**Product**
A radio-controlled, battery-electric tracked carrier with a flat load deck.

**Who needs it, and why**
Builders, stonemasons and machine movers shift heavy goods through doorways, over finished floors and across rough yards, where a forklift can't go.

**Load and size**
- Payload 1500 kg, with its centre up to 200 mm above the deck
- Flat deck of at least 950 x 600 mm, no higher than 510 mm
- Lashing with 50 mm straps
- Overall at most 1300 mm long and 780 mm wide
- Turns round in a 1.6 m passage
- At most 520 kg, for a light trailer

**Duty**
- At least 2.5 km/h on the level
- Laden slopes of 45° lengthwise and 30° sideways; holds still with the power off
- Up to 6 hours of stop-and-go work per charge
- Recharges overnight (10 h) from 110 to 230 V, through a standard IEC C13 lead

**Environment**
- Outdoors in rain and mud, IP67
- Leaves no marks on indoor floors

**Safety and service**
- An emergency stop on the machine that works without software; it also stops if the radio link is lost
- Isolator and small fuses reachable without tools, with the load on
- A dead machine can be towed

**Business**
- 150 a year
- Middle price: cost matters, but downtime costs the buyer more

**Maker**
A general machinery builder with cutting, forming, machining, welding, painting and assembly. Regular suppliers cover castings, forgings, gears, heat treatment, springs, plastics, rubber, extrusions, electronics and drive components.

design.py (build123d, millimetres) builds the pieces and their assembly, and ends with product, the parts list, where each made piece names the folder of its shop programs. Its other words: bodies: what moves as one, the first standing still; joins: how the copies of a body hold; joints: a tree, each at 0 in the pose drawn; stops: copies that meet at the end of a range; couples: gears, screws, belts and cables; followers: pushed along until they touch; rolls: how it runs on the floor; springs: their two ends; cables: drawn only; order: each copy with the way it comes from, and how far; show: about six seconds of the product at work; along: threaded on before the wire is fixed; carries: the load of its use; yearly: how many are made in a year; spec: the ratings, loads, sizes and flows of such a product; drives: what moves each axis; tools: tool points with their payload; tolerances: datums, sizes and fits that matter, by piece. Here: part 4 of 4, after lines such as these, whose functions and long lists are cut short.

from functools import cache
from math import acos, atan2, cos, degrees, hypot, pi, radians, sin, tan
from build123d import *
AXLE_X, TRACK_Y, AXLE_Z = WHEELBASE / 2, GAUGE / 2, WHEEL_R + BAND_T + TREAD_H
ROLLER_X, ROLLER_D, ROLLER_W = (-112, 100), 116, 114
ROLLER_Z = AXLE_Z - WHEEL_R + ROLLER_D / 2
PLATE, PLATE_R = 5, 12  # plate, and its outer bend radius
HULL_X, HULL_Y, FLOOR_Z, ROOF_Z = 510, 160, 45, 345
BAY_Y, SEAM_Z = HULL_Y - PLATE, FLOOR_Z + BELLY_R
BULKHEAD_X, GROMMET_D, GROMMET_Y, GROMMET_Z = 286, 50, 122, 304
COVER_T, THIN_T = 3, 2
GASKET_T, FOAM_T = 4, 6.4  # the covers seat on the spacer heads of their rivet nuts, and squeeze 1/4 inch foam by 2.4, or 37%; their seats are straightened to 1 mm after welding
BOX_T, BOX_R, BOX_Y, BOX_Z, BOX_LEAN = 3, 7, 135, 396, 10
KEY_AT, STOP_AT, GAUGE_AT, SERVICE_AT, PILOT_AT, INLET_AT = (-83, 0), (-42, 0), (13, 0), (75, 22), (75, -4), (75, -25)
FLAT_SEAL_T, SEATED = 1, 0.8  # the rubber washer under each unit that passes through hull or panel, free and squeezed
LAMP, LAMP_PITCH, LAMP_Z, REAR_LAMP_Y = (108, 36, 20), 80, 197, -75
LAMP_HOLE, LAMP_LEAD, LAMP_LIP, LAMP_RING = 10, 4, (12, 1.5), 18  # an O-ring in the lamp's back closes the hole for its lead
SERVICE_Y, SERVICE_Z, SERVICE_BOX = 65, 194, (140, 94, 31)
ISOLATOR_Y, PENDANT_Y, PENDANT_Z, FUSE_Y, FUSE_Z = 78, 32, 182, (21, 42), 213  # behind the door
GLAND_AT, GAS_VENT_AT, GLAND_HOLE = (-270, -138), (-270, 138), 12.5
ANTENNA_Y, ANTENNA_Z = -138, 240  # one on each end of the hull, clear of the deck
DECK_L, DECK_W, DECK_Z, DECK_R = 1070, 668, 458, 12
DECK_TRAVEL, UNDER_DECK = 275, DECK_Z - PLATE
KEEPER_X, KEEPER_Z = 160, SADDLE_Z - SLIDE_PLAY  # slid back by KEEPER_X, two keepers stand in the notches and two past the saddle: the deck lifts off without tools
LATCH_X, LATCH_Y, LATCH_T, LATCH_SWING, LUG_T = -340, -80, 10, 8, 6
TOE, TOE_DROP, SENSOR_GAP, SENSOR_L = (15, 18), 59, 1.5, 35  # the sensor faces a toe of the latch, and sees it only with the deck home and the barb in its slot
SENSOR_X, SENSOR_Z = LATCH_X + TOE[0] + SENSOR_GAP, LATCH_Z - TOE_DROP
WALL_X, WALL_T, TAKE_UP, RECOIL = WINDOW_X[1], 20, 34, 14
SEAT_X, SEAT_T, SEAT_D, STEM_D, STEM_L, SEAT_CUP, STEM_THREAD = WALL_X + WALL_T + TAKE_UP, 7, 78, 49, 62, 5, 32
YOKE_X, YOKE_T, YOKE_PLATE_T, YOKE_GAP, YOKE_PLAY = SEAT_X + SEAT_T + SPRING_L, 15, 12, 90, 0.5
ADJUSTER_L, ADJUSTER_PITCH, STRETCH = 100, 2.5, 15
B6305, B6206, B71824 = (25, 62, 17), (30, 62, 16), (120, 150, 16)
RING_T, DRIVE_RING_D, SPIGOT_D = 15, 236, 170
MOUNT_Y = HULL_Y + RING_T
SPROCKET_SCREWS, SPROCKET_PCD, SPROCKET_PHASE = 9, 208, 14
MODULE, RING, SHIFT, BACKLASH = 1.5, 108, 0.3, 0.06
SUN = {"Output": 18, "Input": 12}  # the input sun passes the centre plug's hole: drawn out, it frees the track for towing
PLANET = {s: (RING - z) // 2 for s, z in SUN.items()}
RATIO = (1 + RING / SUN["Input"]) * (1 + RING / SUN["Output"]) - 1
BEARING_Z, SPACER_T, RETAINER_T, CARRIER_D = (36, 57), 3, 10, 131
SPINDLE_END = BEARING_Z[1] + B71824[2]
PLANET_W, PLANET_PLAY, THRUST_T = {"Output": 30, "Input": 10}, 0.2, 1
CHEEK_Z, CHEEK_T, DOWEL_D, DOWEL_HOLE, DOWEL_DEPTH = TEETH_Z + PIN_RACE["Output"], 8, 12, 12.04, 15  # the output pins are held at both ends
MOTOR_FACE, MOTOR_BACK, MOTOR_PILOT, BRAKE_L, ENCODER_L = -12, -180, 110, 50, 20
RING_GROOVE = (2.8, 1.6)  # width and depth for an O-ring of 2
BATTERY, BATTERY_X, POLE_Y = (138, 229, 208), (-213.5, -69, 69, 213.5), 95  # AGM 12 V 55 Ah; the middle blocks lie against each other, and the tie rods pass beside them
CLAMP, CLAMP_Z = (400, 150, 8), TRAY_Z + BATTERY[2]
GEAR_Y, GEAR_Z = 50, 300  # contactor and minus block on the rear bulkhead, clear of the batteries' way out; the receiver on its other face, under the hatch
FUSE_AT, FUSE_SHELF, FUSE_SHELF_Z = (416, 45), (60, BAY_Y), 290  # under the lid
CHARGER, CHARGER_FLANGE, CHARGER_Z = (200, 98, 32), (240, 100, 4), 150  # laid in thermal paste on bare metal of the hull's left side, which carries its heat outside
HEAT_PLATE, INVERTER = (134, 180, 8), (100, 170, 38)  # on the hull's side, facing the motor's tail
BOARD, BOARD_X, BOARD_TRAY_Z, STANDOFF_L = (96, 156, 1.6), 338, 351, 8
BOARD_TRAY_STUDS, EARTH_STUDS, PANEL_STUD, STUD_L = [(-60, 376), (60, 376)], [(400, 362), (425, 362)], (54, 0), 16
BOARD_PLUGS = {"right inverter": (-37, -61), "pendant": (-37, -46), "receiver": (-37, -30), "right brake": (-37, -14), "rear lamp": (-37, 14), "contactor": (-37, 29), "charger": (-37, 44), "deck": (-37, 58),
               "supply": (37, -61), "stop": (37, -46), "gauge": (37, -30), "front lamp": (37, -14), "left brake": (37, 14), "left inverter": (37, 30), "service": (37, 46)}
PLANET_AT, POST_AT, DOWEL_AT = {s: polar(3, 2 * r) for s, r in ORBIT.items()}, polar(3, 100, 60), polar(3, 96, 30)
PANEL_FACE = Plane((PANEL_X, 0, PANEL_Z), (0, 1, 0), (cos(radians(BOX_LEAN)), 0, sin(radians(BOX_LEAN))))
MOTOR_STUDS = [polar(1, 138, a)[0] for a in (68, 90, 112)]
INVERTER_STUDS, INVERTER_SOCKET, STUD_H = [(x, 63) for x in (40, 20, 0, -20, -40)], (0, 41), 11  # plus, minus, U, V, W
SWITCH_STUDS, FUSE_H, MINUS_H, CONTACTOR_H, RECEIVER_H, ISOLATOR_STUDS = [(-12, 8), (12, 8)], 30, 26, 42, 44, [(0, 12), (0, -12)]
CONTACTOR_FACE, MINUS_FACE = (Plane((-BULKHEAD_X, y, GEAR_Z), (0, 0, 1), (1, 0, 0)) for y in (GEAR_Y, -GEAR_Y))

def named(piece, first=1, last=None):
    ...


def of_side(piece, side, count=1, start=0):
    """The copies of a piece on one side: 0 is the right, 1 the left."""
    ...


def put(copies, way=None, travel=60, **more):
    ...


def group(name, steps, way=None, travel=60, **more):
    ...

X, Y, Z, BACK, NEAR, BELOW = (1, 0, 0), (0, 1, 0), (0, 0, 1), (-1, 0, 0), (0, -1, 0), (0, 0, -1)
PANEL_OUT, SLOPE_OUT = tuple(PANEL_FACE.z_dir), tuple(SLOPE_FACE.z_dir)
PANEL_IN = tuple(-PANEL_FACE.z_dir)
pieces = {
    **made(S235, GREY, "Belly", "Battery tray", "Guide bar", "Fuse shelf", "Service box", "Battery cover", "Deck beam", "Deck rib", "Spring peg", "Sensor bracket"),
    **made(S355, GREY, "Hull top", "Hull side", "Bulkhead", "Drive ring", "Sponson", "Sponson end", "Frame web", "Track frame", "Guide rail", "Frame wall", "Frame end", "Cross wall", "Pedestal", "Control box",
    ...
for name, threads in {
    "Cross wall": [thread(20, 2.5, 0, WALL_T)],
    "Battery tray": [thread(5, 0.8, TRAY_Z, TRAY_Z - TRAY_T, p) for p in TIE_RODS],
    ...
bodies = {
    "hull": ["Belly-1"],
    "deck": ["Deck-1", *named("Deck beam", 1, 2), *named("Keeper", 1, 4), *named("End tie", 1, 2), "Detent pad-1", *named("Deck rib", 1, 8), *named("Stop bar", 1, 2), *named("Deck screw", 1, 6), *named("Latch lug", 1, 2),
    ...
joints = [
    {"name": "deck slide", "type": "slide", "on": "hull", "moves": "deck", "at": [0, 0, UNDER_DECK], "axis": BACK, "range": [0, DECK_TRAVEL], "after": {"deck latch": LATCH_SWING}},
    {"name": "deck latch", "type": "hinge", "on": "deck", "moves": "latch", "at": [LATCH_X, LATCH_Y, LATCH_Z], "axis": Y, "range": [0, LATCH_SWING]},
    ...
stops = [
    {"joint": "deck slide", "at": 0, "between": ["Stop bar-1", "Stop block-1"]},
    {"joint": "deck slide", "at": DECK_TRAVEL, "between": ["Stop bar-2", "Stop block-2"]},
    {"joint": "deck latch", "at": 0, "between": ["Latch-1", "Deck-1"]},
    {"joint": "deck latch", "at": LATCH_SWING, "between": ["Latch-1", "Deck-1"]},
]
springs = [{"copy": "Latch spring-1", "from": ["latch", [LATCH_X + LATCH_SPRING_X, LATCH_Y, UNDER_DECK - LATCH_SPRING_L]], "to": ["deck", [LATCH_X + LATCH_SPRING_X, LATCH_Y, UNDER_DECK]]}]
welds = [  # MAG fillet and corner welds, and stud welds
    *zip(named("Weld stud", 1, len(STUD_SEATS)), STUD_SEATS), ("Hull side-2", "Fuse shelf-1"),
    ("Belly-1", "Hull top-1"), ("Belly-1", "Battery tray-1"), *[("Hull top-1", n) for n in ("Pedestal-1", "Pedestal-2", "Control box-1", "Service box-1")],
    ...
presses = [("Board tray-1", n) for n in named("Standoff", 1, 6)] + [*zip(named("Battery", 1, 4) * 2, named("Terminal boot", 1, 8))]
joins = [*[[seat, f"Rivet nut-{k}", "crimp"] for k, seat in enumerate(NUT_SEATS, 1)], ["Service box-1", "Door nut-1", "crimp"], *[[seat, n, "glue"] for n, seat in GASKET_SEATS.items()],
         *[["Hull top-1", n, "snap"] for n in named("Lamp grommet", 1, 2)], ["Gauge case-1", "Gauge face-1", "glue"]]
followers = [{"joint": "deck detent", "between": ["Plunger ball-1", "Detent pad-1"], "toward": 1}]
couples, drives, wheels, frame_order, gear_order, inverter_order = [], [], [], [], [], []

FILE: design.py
for side, (hand, sign) in enumerate((("right", 1), ("left", -1))):
    one = lambda piece: of_side(piece, side)[0]
    some = lambda piece, count, start=0: of_side(piece, side, count, start)
    spot = lambda x, z: [sign * x, -sign * TRACK_Y, z]
    out, inward, ahead, astern = (0, -sign, 0), (0, sign, 0), (sign, 0, 0), (-sign, 0, 0)
    hinge = lambda name, on, at: {"name": f"{hand} {name}", "type": "hinge", "on": on, "moves": f"{hand} {name}", "at": at, "axis": Y}
    couple = lambda follows, drive, **more: {"follows": f"{hand} {follows}", "drive": f"{hand} {drive}", **more}
    inner, outer = some("Hub bearing inner ring", 2), some("Hub bearing outer ring", 2)
    washers = {s: [some("Thrust washer", 3, 12 * k + 6 * end) for end in (0, 1)] for k, s in enumerate(PLANET_W)}

    # hub drive: the output stage's cheeks are screwed to the spindle, so the ring gear turns
    bodies[f"{hand} sprocket"] = [*map(one, ("Sprocket", "Hub", "Ring gear", "Hub cover", "Hub seal", "Hub O-ring", "Cover O-ring", "Snap ring", "Data plate")), *outer,
                                  *some("Sprocket screw", SPROCKET_SCREWS), *some("Ring gear screw", 3), *some("Oil plug", 2), *some("Plug O-ring", 2), *some("Plate rivet", 2)]
    bodies[f"{hand} carrier"] = [one("Carrier"), one("Output sun"), *some("Input pin", 3), *washers["Input"][0], *washers["Input"][1]]
    bodies[f"{hand} rotor"] = [*map(one, ("Motor rotor", "Input sun", "Brake key", "Brake hub", "Brake clip", "Brake disc", "Encoder wheel", "Encoder set screw"))]
    joints += [hinge(name, "hull", spot(-AXLE_X, AXLE_Z)) for name in ("sprocket", "carrier", "rotor")]
    planet_steps = {}
    for stage, base, seat in (("Output", "hull", one("Retainer")), ("Input", f"{hand} carrier", one("Carrier"))):
        gears, needles, pins = some(f"{stage} planet", 3), some(f"{stage} needle bearing", 3), some(f"{stage} pin", 3)
        planet_steps[stage] = [put(washers[stage][0], out, 50)]
        for k, (u, v) in enumerate(PLANET_AT[stage]):
            name = f"{stage.lower()} planet {k + 1}"
            bodies[f"{hand} {name}"] = [gears[k], needles[k]]
            joints.append(hinge(name, base, spot(u - AXLE_X, AXLE_Z + v)))
            presses += [(gears[k], needles[k]), (seat, pins[k])]
            planet_steps[stage] += group(f"{hand} {name}", [put(gears[k]), put(needles[k], out, 40)], out, 50)
            couples.append(couple(name, "sprocket", ratio=RING / PLANET[stage], between=[gears[k], one("Ring gear")]) if stage == "Output" else
                           couple(name, "carrier", ratio=-(RING + SUN["Output"]) / PLANET[stage], between=[gears[k], one("Ring gear")]))
        planet_steps[stage].append(put(washers[stage][1], out, 50))
    couples += [couple("carrier", "output planet 1", ratio=-PLANET["Output"] / SUN["Output"], between=[one("Output sun"), some("Output planet", 3)[0]]),
                couple("rotor", "input planet 1", ratio=-RATIO * SUN["Output"] * PLANET["Input"] / (RING * (RING + SUN["Output"])), between=[one("Input sun"), some("Input planet", 3)[0]])]
    presses += [*[(one("Spindle"), n) for n in (*inner, *map(one, ("Shaft seal", "Hub seal sleeve", "Drive dowel")), *some("Retainer dowel", 3))], *[(one("Hub"), n) for n in (*outer, one("Hub seal"))]]
    presses += [(one("Hub cover"), n) for n in some("Plate rivet", 2)]
    joins += [[one("Ring gear"), one("Snap ring"), "snap"], [one("Motor rotor"), one("Brake clip"), "snap"]]
    drives.append({"joint": f"{hand} sprocket", "by": [one("Motor stator"), one("Motor rotor")], "rated": 800, "peak": 1200, "speed": 285, "brake": True})
    wheels.append([f"{hand} sprocket", one("Sprocket")])
    gear_order += group(f"{hand} drive", [
        put(one("Spindle")), put([one("Shaft seal"), one("Drive dowel")], inward, 20), put(one("Spigot O-ring"), inward, 20), put(some("Retainer dowel", 3), out, 20),
        *group(f"{hand} hub", [put(one("Hub")), put([inner[0], outer[0]], inward, 40), put([one("Hub seal"), one("Hub seal sleeve")], inward, 25), put(one("Hub O-ring"), out, 20)], out, 80),
        put([inner[1], outer[1]], out, 30), put(one("Hub spacer"), out, 20), *group(f"{hand} retainer", [put(one("Retainer")), put(some("Output pin", 3), out, 20)], out, 20),
        *planet_steps["Output"], put(some("Carrier post", 3), out, 50), put(one("Carrier plate"), out, 20), put(some("Retainer screw", 3), out, 80),
        *group(f"{hand} carrier", [put(one("Carrier")), put(one("Output sun"), inward, 30), *planet_steps["Input"], put(some("Input pin", 3), out, 40)], out, 60),
        put(one("Ring gear"), out, 100), put(some("Ring gear screw", 3), out, 110),
        put([one("Motor stator"), one("Motor rotor")], inward, 100), put(some("Motor screw", 4), inward, 190),
        put(one("Brake key"), (sign * cos(pi / SUN["Input"]), 0, sin(pi / SUN["Input"])), 15), put(one("Brake hub"), inward, 70), put(one("Brake clip"), inward, 50),
        put([one("Brake body"), one("Brake disc")], inward, 70), put(some("Brake screw", 3), inward, 70), put([one("Encoder"), one("Encoder wheel")], inward, 20), put(some("Encoder screw", 2), inward, 30),
        put(one("Encoder set screw"), BELOW, 20),
        *group(f"{hand} hub cover", [put(one("Hub cover")), put(one("Cover O-ring"), inward, 20), put(one("Data plate"), out, 10), put(some("Plate rivet", 2), out, 10)], out, 30),
        put(one("Snap ring"), out, 20), put(one("Input sun"), out, 120),
        *[step for n, seal in zip(some("Oil plug", 2), some("Plug O-ring", 2)) for step in group(n.lower(), [put(n), put(seal, out, 10)], out, 30)]], out, 440)
    gear_order += [put(some("Drive screw", SPROCKET_SCREWS), out, 190), put(one("Sprocket"), out, 100), put(some("Sprocket screw", SPROCKET_SCREWS), out, 120)]

    # idler, on a yoke that the adjuster pushes through the recoil spring
    inner, outer, arms = some("Idler bearing inner ring", 2), some("Idler bearing outer ring", 2), some("Yoke arm", 2)
    bodies[f"{hand} yoke"] = [*arms, *inner, *map(one, ("Yoke plate", "Yoke nose", "Idler axle", "Idler sleeve")), *some("Idler spacer", 2), *some("Axle set screw", 2)]
    bodies[f"{hand} spring guide"] = [*map(one, ("Spring guide", "Preload bolt", "Recoil spring"))]
    bodies[f"{hand} idler"] = [one("Idler"), one("Idler hub"), *outer]
    bodies[f"{hand} adjuster"], bodies[f"{hand} lock nut"] = [one("Adjuster")], [one("Lock nut")]
    screwed, loosened = {"type": "screw", "at": spot(WALL_X, AXLE_Z), "axis": ahead, "pitch": ADJUSTER_PITCH}, -360 * (STRETCH + 1) / ADJUSTER_PITCH
    joints += [{"name": f"{hand} adjuster", "on": "hull", "moves": f"{hand} adjuster", **screwed, "range": [360 * s / ADJUSTER_PITCH for s in (-TAKE_UP, STRETCH)], "after": {f"{hand} lock nut": loosened},
                "holds_by": [one("Lock nut"), one("Cross wall")]},
               {"name": f"{hand} lock nut", "on": f"{hand} adjuster", "moves": f"{hand} lock nut", **screwed, "range": [loosened, 0]},
               {"name": f"{hand} tension", "type": "slide", "on": "hull", "moves": f"{hand} spring guide", "at": spot(SEAT_X, AXLE_Z), "axis": ahead, "range": [-TAKE_UP, STRETCH]},
               {"name": f"{hand} recoil", "type": "slide", "on": f"{hand} spring guide", "moves": f"{hand} yoke", "at": spot(AXLE_X, AXLE_Z), "axis": ahead, "range": [-RECOIL, 0], "holds_by": "load"},
               hinge("idler", f"{hand} yoke", spot(AXLE_X, AXLE_Z))]
    followers.append({"joint": f"{hand} tension", "between": [one("Spring guide"), one("Adjuster")], "toward": -1})  # the track's pull keeps it there, not a spring
    stops += [{"joint": f"{hand} recoil", "at": 0, "between": [one("Preload bolt"), one("Yoke nose")]}, {"joint": f"{hand} recoil", "at": -RECOIL, "between": [one("Spring guide"), one("Yoke nose")]}]
    springs.append({"copy": one("Recoil spring"), "from": [f"{hand} spring guide", spot(SEAT_X + SEAT_T, AXLE_Z)], "to": [f"{hand} yoke", spot(YOKE_X, AXLE_Z)]})
    couples.append(couple("idler", "sprocket", between=[one("Idler"), one("Sprocket")], belt=one("Track")))
    welds += [(one("Idler"), one("Idler hub")), (one("Yoke plate"), one("Yoke nose")), *[(one("Yoke plate"), n) for n in arms]]
    presses += [*[(one("Idler hub"), n) for n in outer], *[(one("Idler axle"), n) for n in inner]]
    gear_order += [put(one("Lock nut"), path=[[-20 * sign, 0, 0], [0, 0, -140]]), put(one("Adjuster"), path=[[-90 * sign, 0, 0], [0, 0, -160]])]
    gear_order += group(f"{hand} tensioner", [
        put(one("Yoke plate")), put(one("Yoke nose"), ahead, 90), put(arms[0], out, 20), put(arms[1], inward, 20),
        put(one("Recoil spring"), astern, 80), put(one("Spring guide"), astern, 80), put(one("Preload bolt"), ahead, 130),
        *group(f"{hand} idler wheel", [put(one("Idler")), put(one("Idler hub"), inward, 60), put([inner[0], outer[0]], out, 30), put(one("Idler sleeve"), inward, 70), put([inner[1], outer[1]], inward, 30)], ahead, 200),
        put(some("Idler spacer", 2), ahead, 60), put(one("Idler axle"), out, 130), put(some("Axle set screw", 2), ahead, 20)], ahead, 340)

    # rollers
    for k, x in enumerate(ROLLER_X):
        name, n = f"roller {k + 1}", 2 * side + k
        inner, outer, spacers = (of_side(piece, n, 2) for piece in ("Roller bearing inner ring", "Roller bearing outer ring", "Roller spacer"))
        roller, axle = of_side("Roller", n)[0], of_side("Roller axle", n)[0]
        bodies[f"{hand} {name}"] = [roller, *outer]
        joints.append(hinge(name, "hull", spot(x, ROLLER_Z)))
        couples.append(couple(name, "sprocket", between=[roller, one("Sprocket")], belt=one("Track")))
        presses += [*[(roller, r) for r in outer], *[(axle, r) for r in inner]]
        gear_order += group(f"{hand} {name}", [put(roller), put([inner[0], outer[0]], out, 30), put(axle, inward, 130), put([inner[1], outer[1]], inward, 30), put(spacers[0], out, 20), put(spacers[1], inward, 20)], BELOW, 140)
        gear_order.append(put(of_side("Roller shim", n, 2), BELOW, 60))
    gear_order += [put(some("Large washer", 2), out, 20), put(some("Roller washer", 2), out, 20), put(some("Roller bolt", 2), out, 170)]

    # hull side and track frame
    bars, rails, ends = some("Guide bar", 2), some("Guide rail", 2), some("Sponson end", 2)
    welds += [*[(one("Hull side"), n) for n in ("Belly-1", "Hull top-1", one("Drive ring"), one("Sponson"), one("Frame web"), *ends, *named("Bulkhead", 1, 2), *named("Pedestal", 1, 2))], ("Belly-1", one("Bulkhead")), ("Hull top-1", one("Bulkhead")), *[(one("Sponson"), n) for n in ends],
              *[(one("Track frame"), n) for n in (one("Frame end"), one("Cross wall"), one("Fork plate"), one("Fork tie"), one("Slit plate"), bars[0], *rails)], (one("Fork plate"), one("Fork tie")),
              *[(one("Frame wall"), n) for n in (one("Track frame"), one("Sponson"), one("Frame web"), one("Frame end"), one("Cross wall"), one("Fork plate"), one("Fork tie"), bars[1], *some("Weld nut", 2))]]
    frame_order += [put(one("Drive ring"), out, 30), put(one("Sponson"), out, 50), put([*ends, one("Frame web")], out, 50),
                    *group(f"{hand} frame", [put(one("Track frame")), put(one("Slit plate"), Z, 20), put(rails, BELOW, 180), put(bars[0], inward, 20),  # rails and bars are welded in a jig while the frame is open
                                             *group(f"{hand} frame wall", [put(one("Frame wall")), put(bars[1], out, 20), put(some("Weld nut", 2), inward, 20)], inward, 30),
                                             put(one("Cross wall"), BELOW, 180), put(one("Fork tie"), BELOW, 170), put(one("Fork plate"), BELOW, 80), put(one("Frame end"), astern, 20)], out, 60),
                    put(some("Weld stud", 4, 5), out, 20)]

    # inverter
    joins += [[one("Bulkhead"), n, "snap"] for n in some("Grommet", 2)] + [[seat, n, "glue"] for seat, n in zip((one("Bulkhead"), "Battery tray-1", "Battery tray-1"), some("Battery pad", 3))]
    inverter_order += [put(some("Grommet", 2), ahead, 20),
                       *group(f"{hand} inverter", [put(one("Heat plate")), put(one("Inverter"), out, 20), put(some("Inverter screw", 4), out, 50)], path=[[0, -66 * sign, 0], [27 * sign, 0, 0], [0, 0, 310]]),
                       put(some("Stud nut", 4, 5), out, 360)]

OVER_TREAD = 55  # lifted so far, the battery cover passes between the tread and the saddle
order = [
    put("Belly-1"), put("Battery tray-1", Z, 120), put(named("Bulkhead", 1, 2), Z, 120), put("Hull side-1", NEAR, 20), put("Hull side-2", Y, 20), put("Fuse shelf-1", Z, 80),
    put(named("Weld stud", 14, 17), NEAR, 20), put(named("Weld stud", 18, 21), X, 20), put(named("Weld stud", 22, 23), BACK, 20), put("Hull top-1", Z, 220), put("Towing eye-1", X, 60), put("Towing eye-2", BACK, 60), *frame_order,
    put(named("Pedestal", 1, 2), Z, 20), put("Sensor bracket-1", BACK, 20), put(named("Weld stud", 1, 2), X, 20), *group("control box", [put("Control box-1"), put(named("Weld stud", 3, 4), NEAR, 20)], Z, 120),
    *group("service box", [put("Service box-1"), put("Hinge pin half-1", NEAR, 20)], BACK, 40),
    *[put(named("Rivet nut", first, last), way, 30) for first, last, way in ((1, 8, Z), (9, 10, SLOPE_OUT), (11, 18, Z), (19, 22, PANEL_OUT))], put("Door nut-1", BACK, 30),
    *inverter_order,
    *group("isolator", [put("Isolator-1"), put("Switch seal-5", BACK, 40)], path=[[45, 0, 0], [0, -60, 0], [40, 0, 0], [0, 0, 250]]), put("Ring nut-5", BACK, 50),
    put(["Switch seal-4", *named("Roof seal", 4, 6)], BACK, 40), put("Roof seal-7", X, 10), put(["Pendant socket-1", *named("Fuse holder", 1, 2), "Antenna-1"], BACK, 70), put("Antenna-2", X, 30),
    put(["Ring nut-4", *named("Gland nut", 4, 5)], path=[[110, 0, 0], [0, 0, 250]]), put("Gland nut-6", path=[[110, 0, 0], [0, 100, 0], [0, 0, 200]]), put("Gland nut-7", path=[[-25, 0, 0], [0, 100, 0], [-85, 0, 0], [0, 0, 200]]),
    put(named("Roof seal", 1, 2), Z, 10), put(["Cable gland-1", "Gas vent-1"], Z, 30), *[put(f"Gland nut-{k}", path=[[0, 0, -30], [200, y, 0], [0, 0, 120]]) for k, y in ((1, 100), (2, -100))],
    put("Lamp grommet-1", path=[[110, 0, 0], [0, 0, 250]]), put("Lamp grommet-2", path=[[-110, 0, 0], [0, 0, 250]]), *gear_order,
    *group("rear lamp", [put("Lamp-1"), put("Lamp O-ring-1", X, 10)], BACK, 40), put(named("Lamp screw", 1, 2), BACK, 30),
    *group("front lamp", [put("Lamp-2"), put("Lamp O-ring-2", BACK, 10)], X, 40), put(named("Lamp screw", 3, 4), X, 30),
    put("Main fuse-1", Z, 120), put(named("Shelf screw", 1, 2), Z, 120),
    put("Charger-1", path=[[0, -80, 0], [0, 0, 360]]), put(named("Stud nut", 14, 17), path=[[0, -100, 0], [0, 0, 360]]),
    put(["Contactor-1", "Minus block-1"], path=[[120, 0, 0], [0, 0, 180]]), put(named("Stud nut", 18, 21), path=[[120, 0, 0], [0, 0, 180]]),
    put("Receiver-1", path=[[-45, 0, 0], [0, 0, 180]]), put(named("Stud nut", 22, 23), path=[[-45, 0, 0], [0, 0, 180]]),
    put("Battery pad-1", path=[[100, 0, 0], [0, 0, 400]]), put("Battery pad-4", path=[[-100, 0, 0], [0, 0, 400]]),
    *[put(f"Battery pad-{k}", path=[[x, y, 0], [0, 0, 400]]) for k, x, y in ((2, 100, -50), (3, -100, -50), (5, -100, 50), (6, 100, 50))],
    put("Battery-1", path=[[140, 0, 0], [0, 0, 400]]), put("Battery-4", path=[[-140, 0, 0], [0, 0, 400]]), put("Battery-2", Z, 400), put("Battery-3", Z, 400), put(named("Tie rod", 1, 4), Z, 320),
    put("Battery clamp-1", path=[[0, 0, 138], [0, -450, 0]]),
    put(named("Tie rod nut", 1, 4), Z, 100), *[put([f"Terminal boot-{k}", f"Terminal boot-{k + 4}"], path=[[0, 0, 12], [-x / 4, 0, 0], [0, 0, 90]]) for k, x in enumerate(BATTERY_X, 1)],
    *group("board tray", [put("Board tray-1"), put(named("Standoff", 1, 6), BELOW, 15)], path=[[40, 0, 0], [0, 0, 70]]), put(named("Stud nut", 1, 2), path=[[60, 0, 0], [0, 0, 60]]),
    *[put(named(piece, k, k + 1), path=[[0, -60, 0], [0, 0, 60]]) for piece, k in (("Earth lug", 1), ("Stud nut", 3))],
    put("Control board-1", Z, 60), put(named("Board screw", 1, 6), Z, 50),
    put("Panel gasket-1", PANEL_OUT, 20),
    *group("panel", [put("Panel-1"), put("Weld stud-5", PANEL_IN, 20), put("Earth lug-3", PANEL_IN, 20), put("Stud nut-5", PANEL_IN, 20),
                     put([*named("Switch seal", 1, 3), "Gauge seal-1", "Pilot seal-1", "Inlet seal-1"], PANEL_OUT, 10),
                     put(["Key switch-1", "Emergency stop button-1", "Socket-1", "Charge lamp-1", "Mains inlet-1"], PANEL_OUT, 50), put(["Gauge case-1", "Gauge face-1"], PANEL_OUT, 50),
                     put([*named("Ring nut", 1, 3), "Gauge nut-1", "Charge lamp nut-1"], PANEL_IN, 45), put(named("Inlet screw", 1, 2), PANEL_OUT, 20)], PANEL_OUT, 60),
    put(named("Panel washer", 1, 4), PANEL_OUT, 10), put(named("Panel bolt", 1, 4), PANEL_OUT, 30),
    put("Lid gasket-1", Z, 20), *group("lid", [put("Lid-1"), put("Lid rib-1", BELOW, 20)], Z, 30), put(named("Lid bolt", 1, 4), Z, 30),
    *[put(n, path=[[0, 0, 12], [-60, 0, 0], [0, 0, 100]]) for n in ("Hatch gasket-1", "Hatch-1")], put(named("Hatch screw", 1, 2), SLOPE_OUT, 30), put(named("Hatch screw", 3, 6), Z, 30),
    put("Battery gasket-1", path=[[0, 0, OVER_TREAD], [0, -520, 0]]), *group("battery cover", [put("Battery cover-1"), put("Roof seal-3", Z, 10), put("Breather-1", Z, 20), put("Gland nut-3", BELOW, 20)], path=[[0, 0, OVER_TREAD], [0, -520, 0]]), put(named("Cover bolt", 1, 8), Z, 30),
    put("Door gasket-1", BACK, 20), *group("door", [put("Door-1"), put("Hinge socket half-1", X, 20)], Z, 100), put("Thumb screw-1", BACK, 30),
    *group("saddle", [put("Saddle-1"), put(named("Stop block", 1, 2), Z, 20), put(named("Wear strip", 1, 4), Z, 20), put(named("Strip screw", 1, 8), Z, 20),
                      put(["Plunger body-1", "Plunger ball-1"], BELOW, 20)], Z, 50), put(named("Saddle screw", 1, 6), Z, 30),
    put("Deck sensor-1", BACK, 40), put("Sensor nut-1", BACK, 20), put("Sensor nut-2", path=[[22, 0, 0], [0, -120, 0]]),
    *group("deck", [put("Deck-1"), put(named("Deck rib", 1, 4), path=[[0, 35, 0], [0, 0, -70]]), put(named("Deck rib", 5, 8), path=[[0, -35, 0], [0, 0, -70]]), put(named("End tie", 1, 2), BELOW, 70),
                    put(named("Deck beam", 1, 2), BELOW, 70), put(named("Keeper", 1, 4), BELOW, 70), put([*named("Latch lug", 1, 2), "Spring peg-1", "Detent pad-1"], BELOW, 70),
                    put(named("Stop bar", 1, 2), BELOW, 70), put(named("Deck screw", 1, 6), Z, 20),
                    put("Latch spring-1", BELOW, 70), put("Latch-1", BELOW, 70), put("Latch pin-1", NEAR, 30), put("Latch clip-1", BACK, 30)],
           path=[[-KEEPER_X, 0, 0], [0, 0, 120]]),  # as it slides home, the barb's ramp swings the latch under the saddle
    put(named("Track", 1, 2), in_place="wound"),  # endless: each is levered over its wheels with the idler drawn back
]


def cable(d, colour, *corners):
    """A cable on the hull through the corners given, bent round each at three diameters or more."""
    points = [Vector(c) for c in corners]
    ways = [(b - a).normalized() for a, b in zip(points, points[1:])]
    marks = [(points[0], ways[0])]
    for p, a, b in zip(points[1:], ways, ways[1:]):
        back = 3.2 * d * tan(radians(a.get_angle(b) / 2))
        marks += [(p - a * back, a), (p + b * back, b)]
    marks.append((points[-1], ways[-1]))
    return {"d": d, "finish": f"{colour} rubber", "through": [["hull", [round(v, 1) for v in p], [round(v, 3) for v in way]] for p, way in marks]}


def turned(corners):
    return [(-x, -y, z) for x, y, z in corners]


def plug(name, high=381):
    """Up from a plug of the control board."""
    x, y = BOARD_PLUGS[name]
    return [(BOARD_X + x, y, BOARD_TRAY_Z + 13), (BOARD_X + x, y, high)]


def to_panel(at, d, deep):
    """Down onto the terminals behind a unit of the panel."""
    x, y, z = PANEL_FACE.from_local_coords((at[0], at[1] + d / 2, -deep))
    return [(x, y, 381), (x, y, z)]


def to_bay(name, x, y, z, high=381):
    """From the board down beside its tray, ahead of the left grommet."""
    return [*plug(name, high), (x, y, high), (x, y, z)]


pole = lambda k, side: (BATTERY_X[k], side * POLE_Y, CLAMP_Z + 8)
studs = lambda at, places, z: [(at[0] + u, at[1] + v, z + STUD_H) for u, v in places]
fuse_in, fuse_out = studs(FUSE_AT, SWITCH_STUDS, FUSE_SHELF_Z + FUSE_H)
on_gear = lambda face, places, high: [tuple(face.from_local_coords((*p, high))) for p in places]
minus_in, minus_out = on_gear(MINUS_FACE, SWITCH_STUDS, MINUS_H + STUD_H)
contactor_in, contactor_out = on_gear(CONTACTOR_FACE, SWITCH_STUDS, CONTACTOR_H + STUD_H)
charger = lambda x, y, z: [(x, y, z), (x, y, CHARGER_Z + CHARGER[1] / 2)]
lane = lambda x, y, z, *grommet: [(x, y, z), (-225, y, z), (-272, *grommet)]  # along the bay's wall, outside the batteries' way out, and into a rear grommet
plus, minus, *phases = [(u - AXLE_X, BAY_Y - HEAT_PLATE[2] - INVERTER[2] - STUD_H, AXLE_Z + v) for u, v in INVERTER_STUDS]
inverter_plug = lambda side, y=80: (25 * side - AXLE_X, y, AXLE_Z + INVERTER_SOCKET[1])
isolator_in, isolator_out = [(43 + SEATED - HULL_X, ISOLATOR_Y, SERVICE_Z + v) for _, v in ISOLATOR_STUDS]
holder = lambda k, up: (26 - HULL_X, FUSE_Y[k], FUSE_Z + 6 * up)
antenna = lambda end: (end * (HULL_X + SEATED - 13), ANTENNA_Y, ANTENNA_Z)
DC, PHASE = 10.4, 8.7  # over 35 and 25 mm2 thin-wall cable
earth = lambda k: (EARTH_STUDS[k][0], BOX_Y - BOX_T - 1, EARTH_STUDS[k][1] + 5)
on_panel = lambda at, deep: tuple(PANEL_FACE.from_local_coords((*at, GASKET_T + COVER_T + SEATED - deep)))
inlet_back = on_panel(INLET_AT, 18)
port = lambda k, side, y=BATTERY[1] / 2: (BATTERY_X[k], side * y, CLAMP_Z - 12)
to_plus, to_minus = [(-300, 114, 314), (plus[0], plus[1], 314), plus], [(minus[0], 128, 314), minus]
rear_drive = [  # the front drive has the same, turned half round
    *[(PHASE, "orange", [stud, (u - AXLE_X, -MOUNT_Y - MOTOR_BACK + 12, AXLE_Z + v)]) for stud, (u, v) in zip(phases, MOTOR_STUDS)],
    (4, "grey", [inverter_plug(-1, 84), (-440, 84, 238), (-440, 67, AXLE_Z), (-AXLE_X - 19, 67, AXLE_Z)]),  # encoder
    (3, "grey", [inverter_plug(-1, 76), (-448, 76, 238), (-452, 30, 232), (-452, -MOUNT_Y - MOTOR_BACK, 232)]),  # thermistor
]

# Rails
#   48 V traction: four batteries in series, 55 Ah; 250 A fuse under the lid, isolator, contactor; 35 mm2, 130 A peak to each inverter
#   48 V control: from the isolator through a 10 A fuse behind the door and the key switch to the board, 2.5 A; back to the front inverter's minus stud
#   48 V coil rail, 1.7 A: it feeds the contactor, both brakes and both inverters' enable. The stop button's first contact cuts it, its second the coils' return, and the board watches both.
#     From the button it runs to the pendant socket: the bridging plug leads it on through the receiver's stop relay, the pendant in its place through its own stop button
#   12 V, 1 A and 3.3 V, 0.1 A: made on the board
#   110 to 230 V mains: inlet to charger; hull and panel are earthed, each on its own stud; the charger gives 48 V, 7.5 A through the second fuse behind the door, and its contact bars driving;
#     its sensor lies on the second battery's side, and trims the voltage to the batteries' warmth
# Drivers and inputs
#   each motor: its inverter, three phases of 25 mm2, 200 A peak; each encoder and thermistor: that inverter's socket
#   contactor, right brake, left brake, lamps: low-side outputs 1 to 4 of the board; the coils are clamped at 70 V, so the brakes bite within 0.1 s
#   stop button: the board's stop plug; deck sensor: its deck plug, which bars driving until the deck is home and latched; receiver, gauge, inverters, service and pendant sockets: CAN
#   tilt sensor: a chip on the board; past its set angle, the board lets the machine only back away
#   plugs that carry different things are of different kinds, so no lead fits a socket that would harm it
# Battery gas goes by hose from block to block, and out through the vent in the roof. The ties that bind the leads into two looms are left out
cables = [
    *[cable(DC, "black", pole(k, side), pole(k + 1, side)) for k, side in enumerate((-1, 1, -1))],
    cable(DC, "red", pole(3, 1), (238, POLE_Y, CLAMP_Z + 8), (272, 120, 291), (352, 120, 291), (385, 90, fuse_in[2]), fuse_in),
    cable(DC, "red", fuse_out, (428, 112, fuse_out[2]), (372, 132, 298), (270, 132, 298), (215, 131, 272), (-205, 131, 272), (-275, 114, 297), (-315, 114, 297), (-350, 78, 300), (-425, 78, 300), (isolator_in[0], 78, 255), isolator_in),
    cable(DC, "red", isolator_out, (isolator_out[0], 134, isolator_out[2]), (isolator_out[0], 134, 255), (-425, 136, 297), (-340, 136, 297), (-305, 128, 297), (contactor_in[0], 128, 300), contactor_in),
    cable(DC, "red", contactor_out, (contactor_out[0], 114, 314), *to_plus),
    cable(DC, "red", contactor_out, (-228, -130, 312), (225, -130, 314), (275, -114, 314), *turned(to_plus)),
    cable(DC, "black", pole(0, 1), (-251, POLE_Y, CLAMP_Z + 7), (-251, -10, CLAMP_Z + 6), minus_in),
    cable(DC, "black", minus_out, (-212, -28, 330), (-212, 128, 326), (-290, 128, 314), *to_minus),
    cable(DC, "black", minus_out, (minus_out[0], -144, 314), (225, -144, 314), (275, -128, 314), *turned(to_minus)),
    *[cable(d, colour, *way) for d, colour, corners in rear_drive for way in (corners, turned(corners))],
    cable(4, "red", *charger(-90, 148, 290)[::-1], (-225, 148, 290), (-256, 124, 286), (-284, 121, 288), (-330, 121, 286), (-440, 50, 290), (-484, FUSE_Y[1], 250), holder(1, 1)),  # charger plus
    cable(4, "red", holder(1, -1), (-484, FUSE_Y[1], 198), (isolator_out[0], 56, isolator_out[2] + 6), isolator_out),
    cable(4, "black", *charger(-82, 140, 300)[::-1], (-204, 140, 300), (-204, -30, 300), minus_out),  # charger minus
    cable(3, "grey", *charger(-76, 130, 225)[::-1], (-76, BATTERY[1] / 2, 225)),  # battery temperature
    cable(7, "black", inlet_back, (446, 75, 304), (440, 132, 314), (270, 132, 314), (225, 146, 304), *charger(94, 146, 304)),  # mains
    cable(3, "grey", on_panel(PILOT_AT, 16), (452, 75, 325), (444, 128, 320), (270, 128, 320), (225, 140, 318), *charger(86, 140, 318)),  # charge lamp
    cable(3, "green", inlet_back, (452, 88, 316), (400, 108, 344), (400, 108, earth(0)[2]), earth(0)),
    cable(3, "green", earth(1), (425, 100, earth(1)[2]), (445, 54, 356), on_panel((PANEL_STUD[0], 5), COVER_T + SEATED + 1)),
    cable(3, "red", isolator_out, (isolator_out[0], 56, isolator_out[2]), (-474, FUSE_Y[0], 200), holder(0, -1)),
    cable(3, "red", holder(0, 1), (-484, FUSE_Y[0], 244), (-446, -105, 303), *lane(235, -126, 286, -105, 303)[::-1], (228, 109, 296), (440, 109, 296), (440, 104, 372), (436, KEY_AT[0], 372), (452, KEY_AT[0], 329)),
    cable(3, "black", *plug("supply"), (344, -90, 381), (344, -90, 335), turned([minus])[0]),
    cable(4, "grey", *plug("supply"), *to_panel(KEY_AT, 22, 24)),
    cable(5, "grey", *plug("stop"), *to_panel((STOP_AT[0] + 6, 0), 18, 24)),
    cable(4, "grey", *plug("gauge"), *to_panel(GAUGE_AT, 52, 19)),
    cable(4, "grey", *plug("service"), *to_panel(SERVICE_AT, 22, 12)),
    cable(4, "grey", *plug("left brake"), (442, -30, 381), (442, -30, 228)),
    cable(5, "grey", *plug("left inverter"), (335, -88, 381), (335, -88, 238), *turned([inverter_plug(1, 88)])),
    cable(LAMP_LEAD, "grey", *plug("front lamp"), (446, -20, 381), (446, -20, 286), (486, 0, 256), (486, 0, LAMP_Z), (HULL_X + RING_GROOVE[1], 0, LAMP_Z)),
    cable(4, "grey", *to_bay("contactor", 320, 108, 304), (272, 108, 304), (225, 126, 308), (-198, 126, 308), (-198, 62, 308), (CONTACTOR_H - BULKHEAD_X, 62, 308)),
    cable(4, "grey", *to_bay("charger", 320, 114, 304), (272, 114, 304), (225, 140, 290), *charger(79, 140, 290)),
    cable(5, "grey", *to_bay("receiver", 328, 120, 304), (264, 120, 304), *lane(264, -148, 278, -110, 296), (-322, -110, 296), (-322, -GEAR_Y - 22, 296)),
    cable(5, "grey", *to_bay("right inverter", 328, 112, 312), (256, 112, 312), *lane(256, -127, 300, -114, 312), (-350, -114, 312), (-350, 40, 288), (-330, 80, 238), inverter_plug(1)),
    cable(4, "grey", *to_bay("right brake", 336, 120, 312), (248, 120, 312), *lane(248, -135, 296, -122, 304), (-442, -122, 304), (-442, 30, 290), (-442, 30, 228)),
    cable(LAMP_LEAD, "grey", *to_bay("rear lamp", 336, 114, 318), (242, 114, 318), *lane(242, -141, 288, -130, 298), (-440, -130, 298), (-486, REAR_LAMP_Y, 256), (-486, REAR_LAMP_Y, LAMP_Z), (-HULL_X - RING_GROOVE[1], REAR_LAMP_Y, LAMP_Z)),
    cable(6, "grey", *to_bay("pendant", 344, 121, 318, 384), (250, 121, 318), *lane(250, -133, 278, -118, 293), (-452, -118, 293), (-467, PENDANT_Y, 266), (-467, PENDANT_Y, PENDANT_Z), (24 - SEATED - HULL_X, PENDANT_Y, PENDANT_Z)),
    cable(4, "grey", *to_bay("deck", 352, 122, 308), (272, 125, 308), (272, 100, 318), (272, -60, 318), (236, -150, 302), (GLAND_AT[0] + 30, -150, 302), (*GLAND_AT, 302), (*GLAND_AT, SENSOR_Z), (GLAND_AT[0], LATCH_Y, SENSOR_Z), (SENSOR_X + SENSOR_L, LATCH_Y, SENSOR_Z)),
    cable(3, "black", antenna(-1), (-480, ANTENNA_Y, ANTENNA_Z), (-470, -136, 280), (-440, -136, 306), (-380, -GEAR_Y, 316), (-BULKHEAD_X - PLATE - RECEIVER_H, -GEAR_Y, 316)),
    cable(3, "black", antenna(1), (480, ANTENNA_Y, ANTENNA_Z), (470, -138, 280), (440, -138, 302), (272, -138, 302), *lane(225, -143, 298, -126, 318), (-322, -126, 318), (-322, -GEAR_Y - 22, 316)),
    *[cable(6, "grey", port(k, side), port(k, side, 140), port(k + 1, side, 140), port(k + 1, side)) for k, side in enumerate((-1, 1, -1))],
    cable(6, "grey", port(0, 1), port(0, 1, 146), (GAS_VENT_AT[0], 146, CLAMP_Z - 12), (GAS_VENT_AT[0], 146, 300), (*GAS_VENT_AT, ROOF_Z + SEATED - 22)),
]

jig_bored = lambda places, z: [{"at": [x, y, z], "size": "H7", "position": 0.03} for x, y in places]

tolerances = {  # dowels and output pins go in three at a time
    "Spindle": {"general": "ISO 2768-mK", "datums": [[0, SPIGOT_D / 2 + 5, 0], [B71824[0] / 2, 0, BEARING_Z[1]]], "features": jig_bored(DOWEL_AT, SPINDLE_END - DOWEL_DEPTH / 2)},
    "Retainer": {"general": "ISO 2768-mK", "datums": [[CARRIER_D / 6, 0, 0], [CARRIER_D / 2, 0, RETAINER_T / 2]], "features": jig_bored(DOWEL_AT + PLANET_AT["Output"], RETAINER_T / 2)},
    "Carrier plate": {"general": "ISO 2768-mK", "datums": [[CARRIER_D / 6, 0, 0], [CARRIER_D / 2, 0, CHEEK_T / 2]], "features": jig_bored(PLANET_AT["Output"], CHEEK_T / 2)},
}

product = {
    "name": "Radio-controlled tracked carrier 1500 kg",
    "yearly": 150,
    "pieces": pieces,
    "bodies": bodies,
    "joins": [[*pair, "weld"] for pair in welds] + [[*pair, "press"] for pair in presses] + joins,
    "joints": joints,
    "stops": stops,
    "couples": couples,
    "followers": followers,
    "springs": springs,
    "drives": drives,
    "rolls": {"along": X, "wheels": wheels},
    "tools": [{"on": "Deck-1", "at": [0, 0, DECK_Z], "payload_kg": 1500}],
    "carries": [{"on": ["Deck-1"], "newtons": 14700}],
    "cables": cables,
    "tolerances": tolerances,
    "order": order,
    "show": [{"light": True, "seconds": 0.5}, {"move": {"roll": 900}, "seconds": 2}, {"move": {"roll": 0}, "seconds": 1.5}, {"move": {"deck latch": LATCH_SWING}, "seconds": 0.5},
             {"move": {"deck slide": DECK_TRAVEL}, "seconds": 1.5}],
    "spec": {"size": [1170, 700, DECK_Z], "grams": 480000, "volts": 48, "watts": 440, "run_hours": 6, "ip": 67, "use": "vehicle, outdoor"},
}
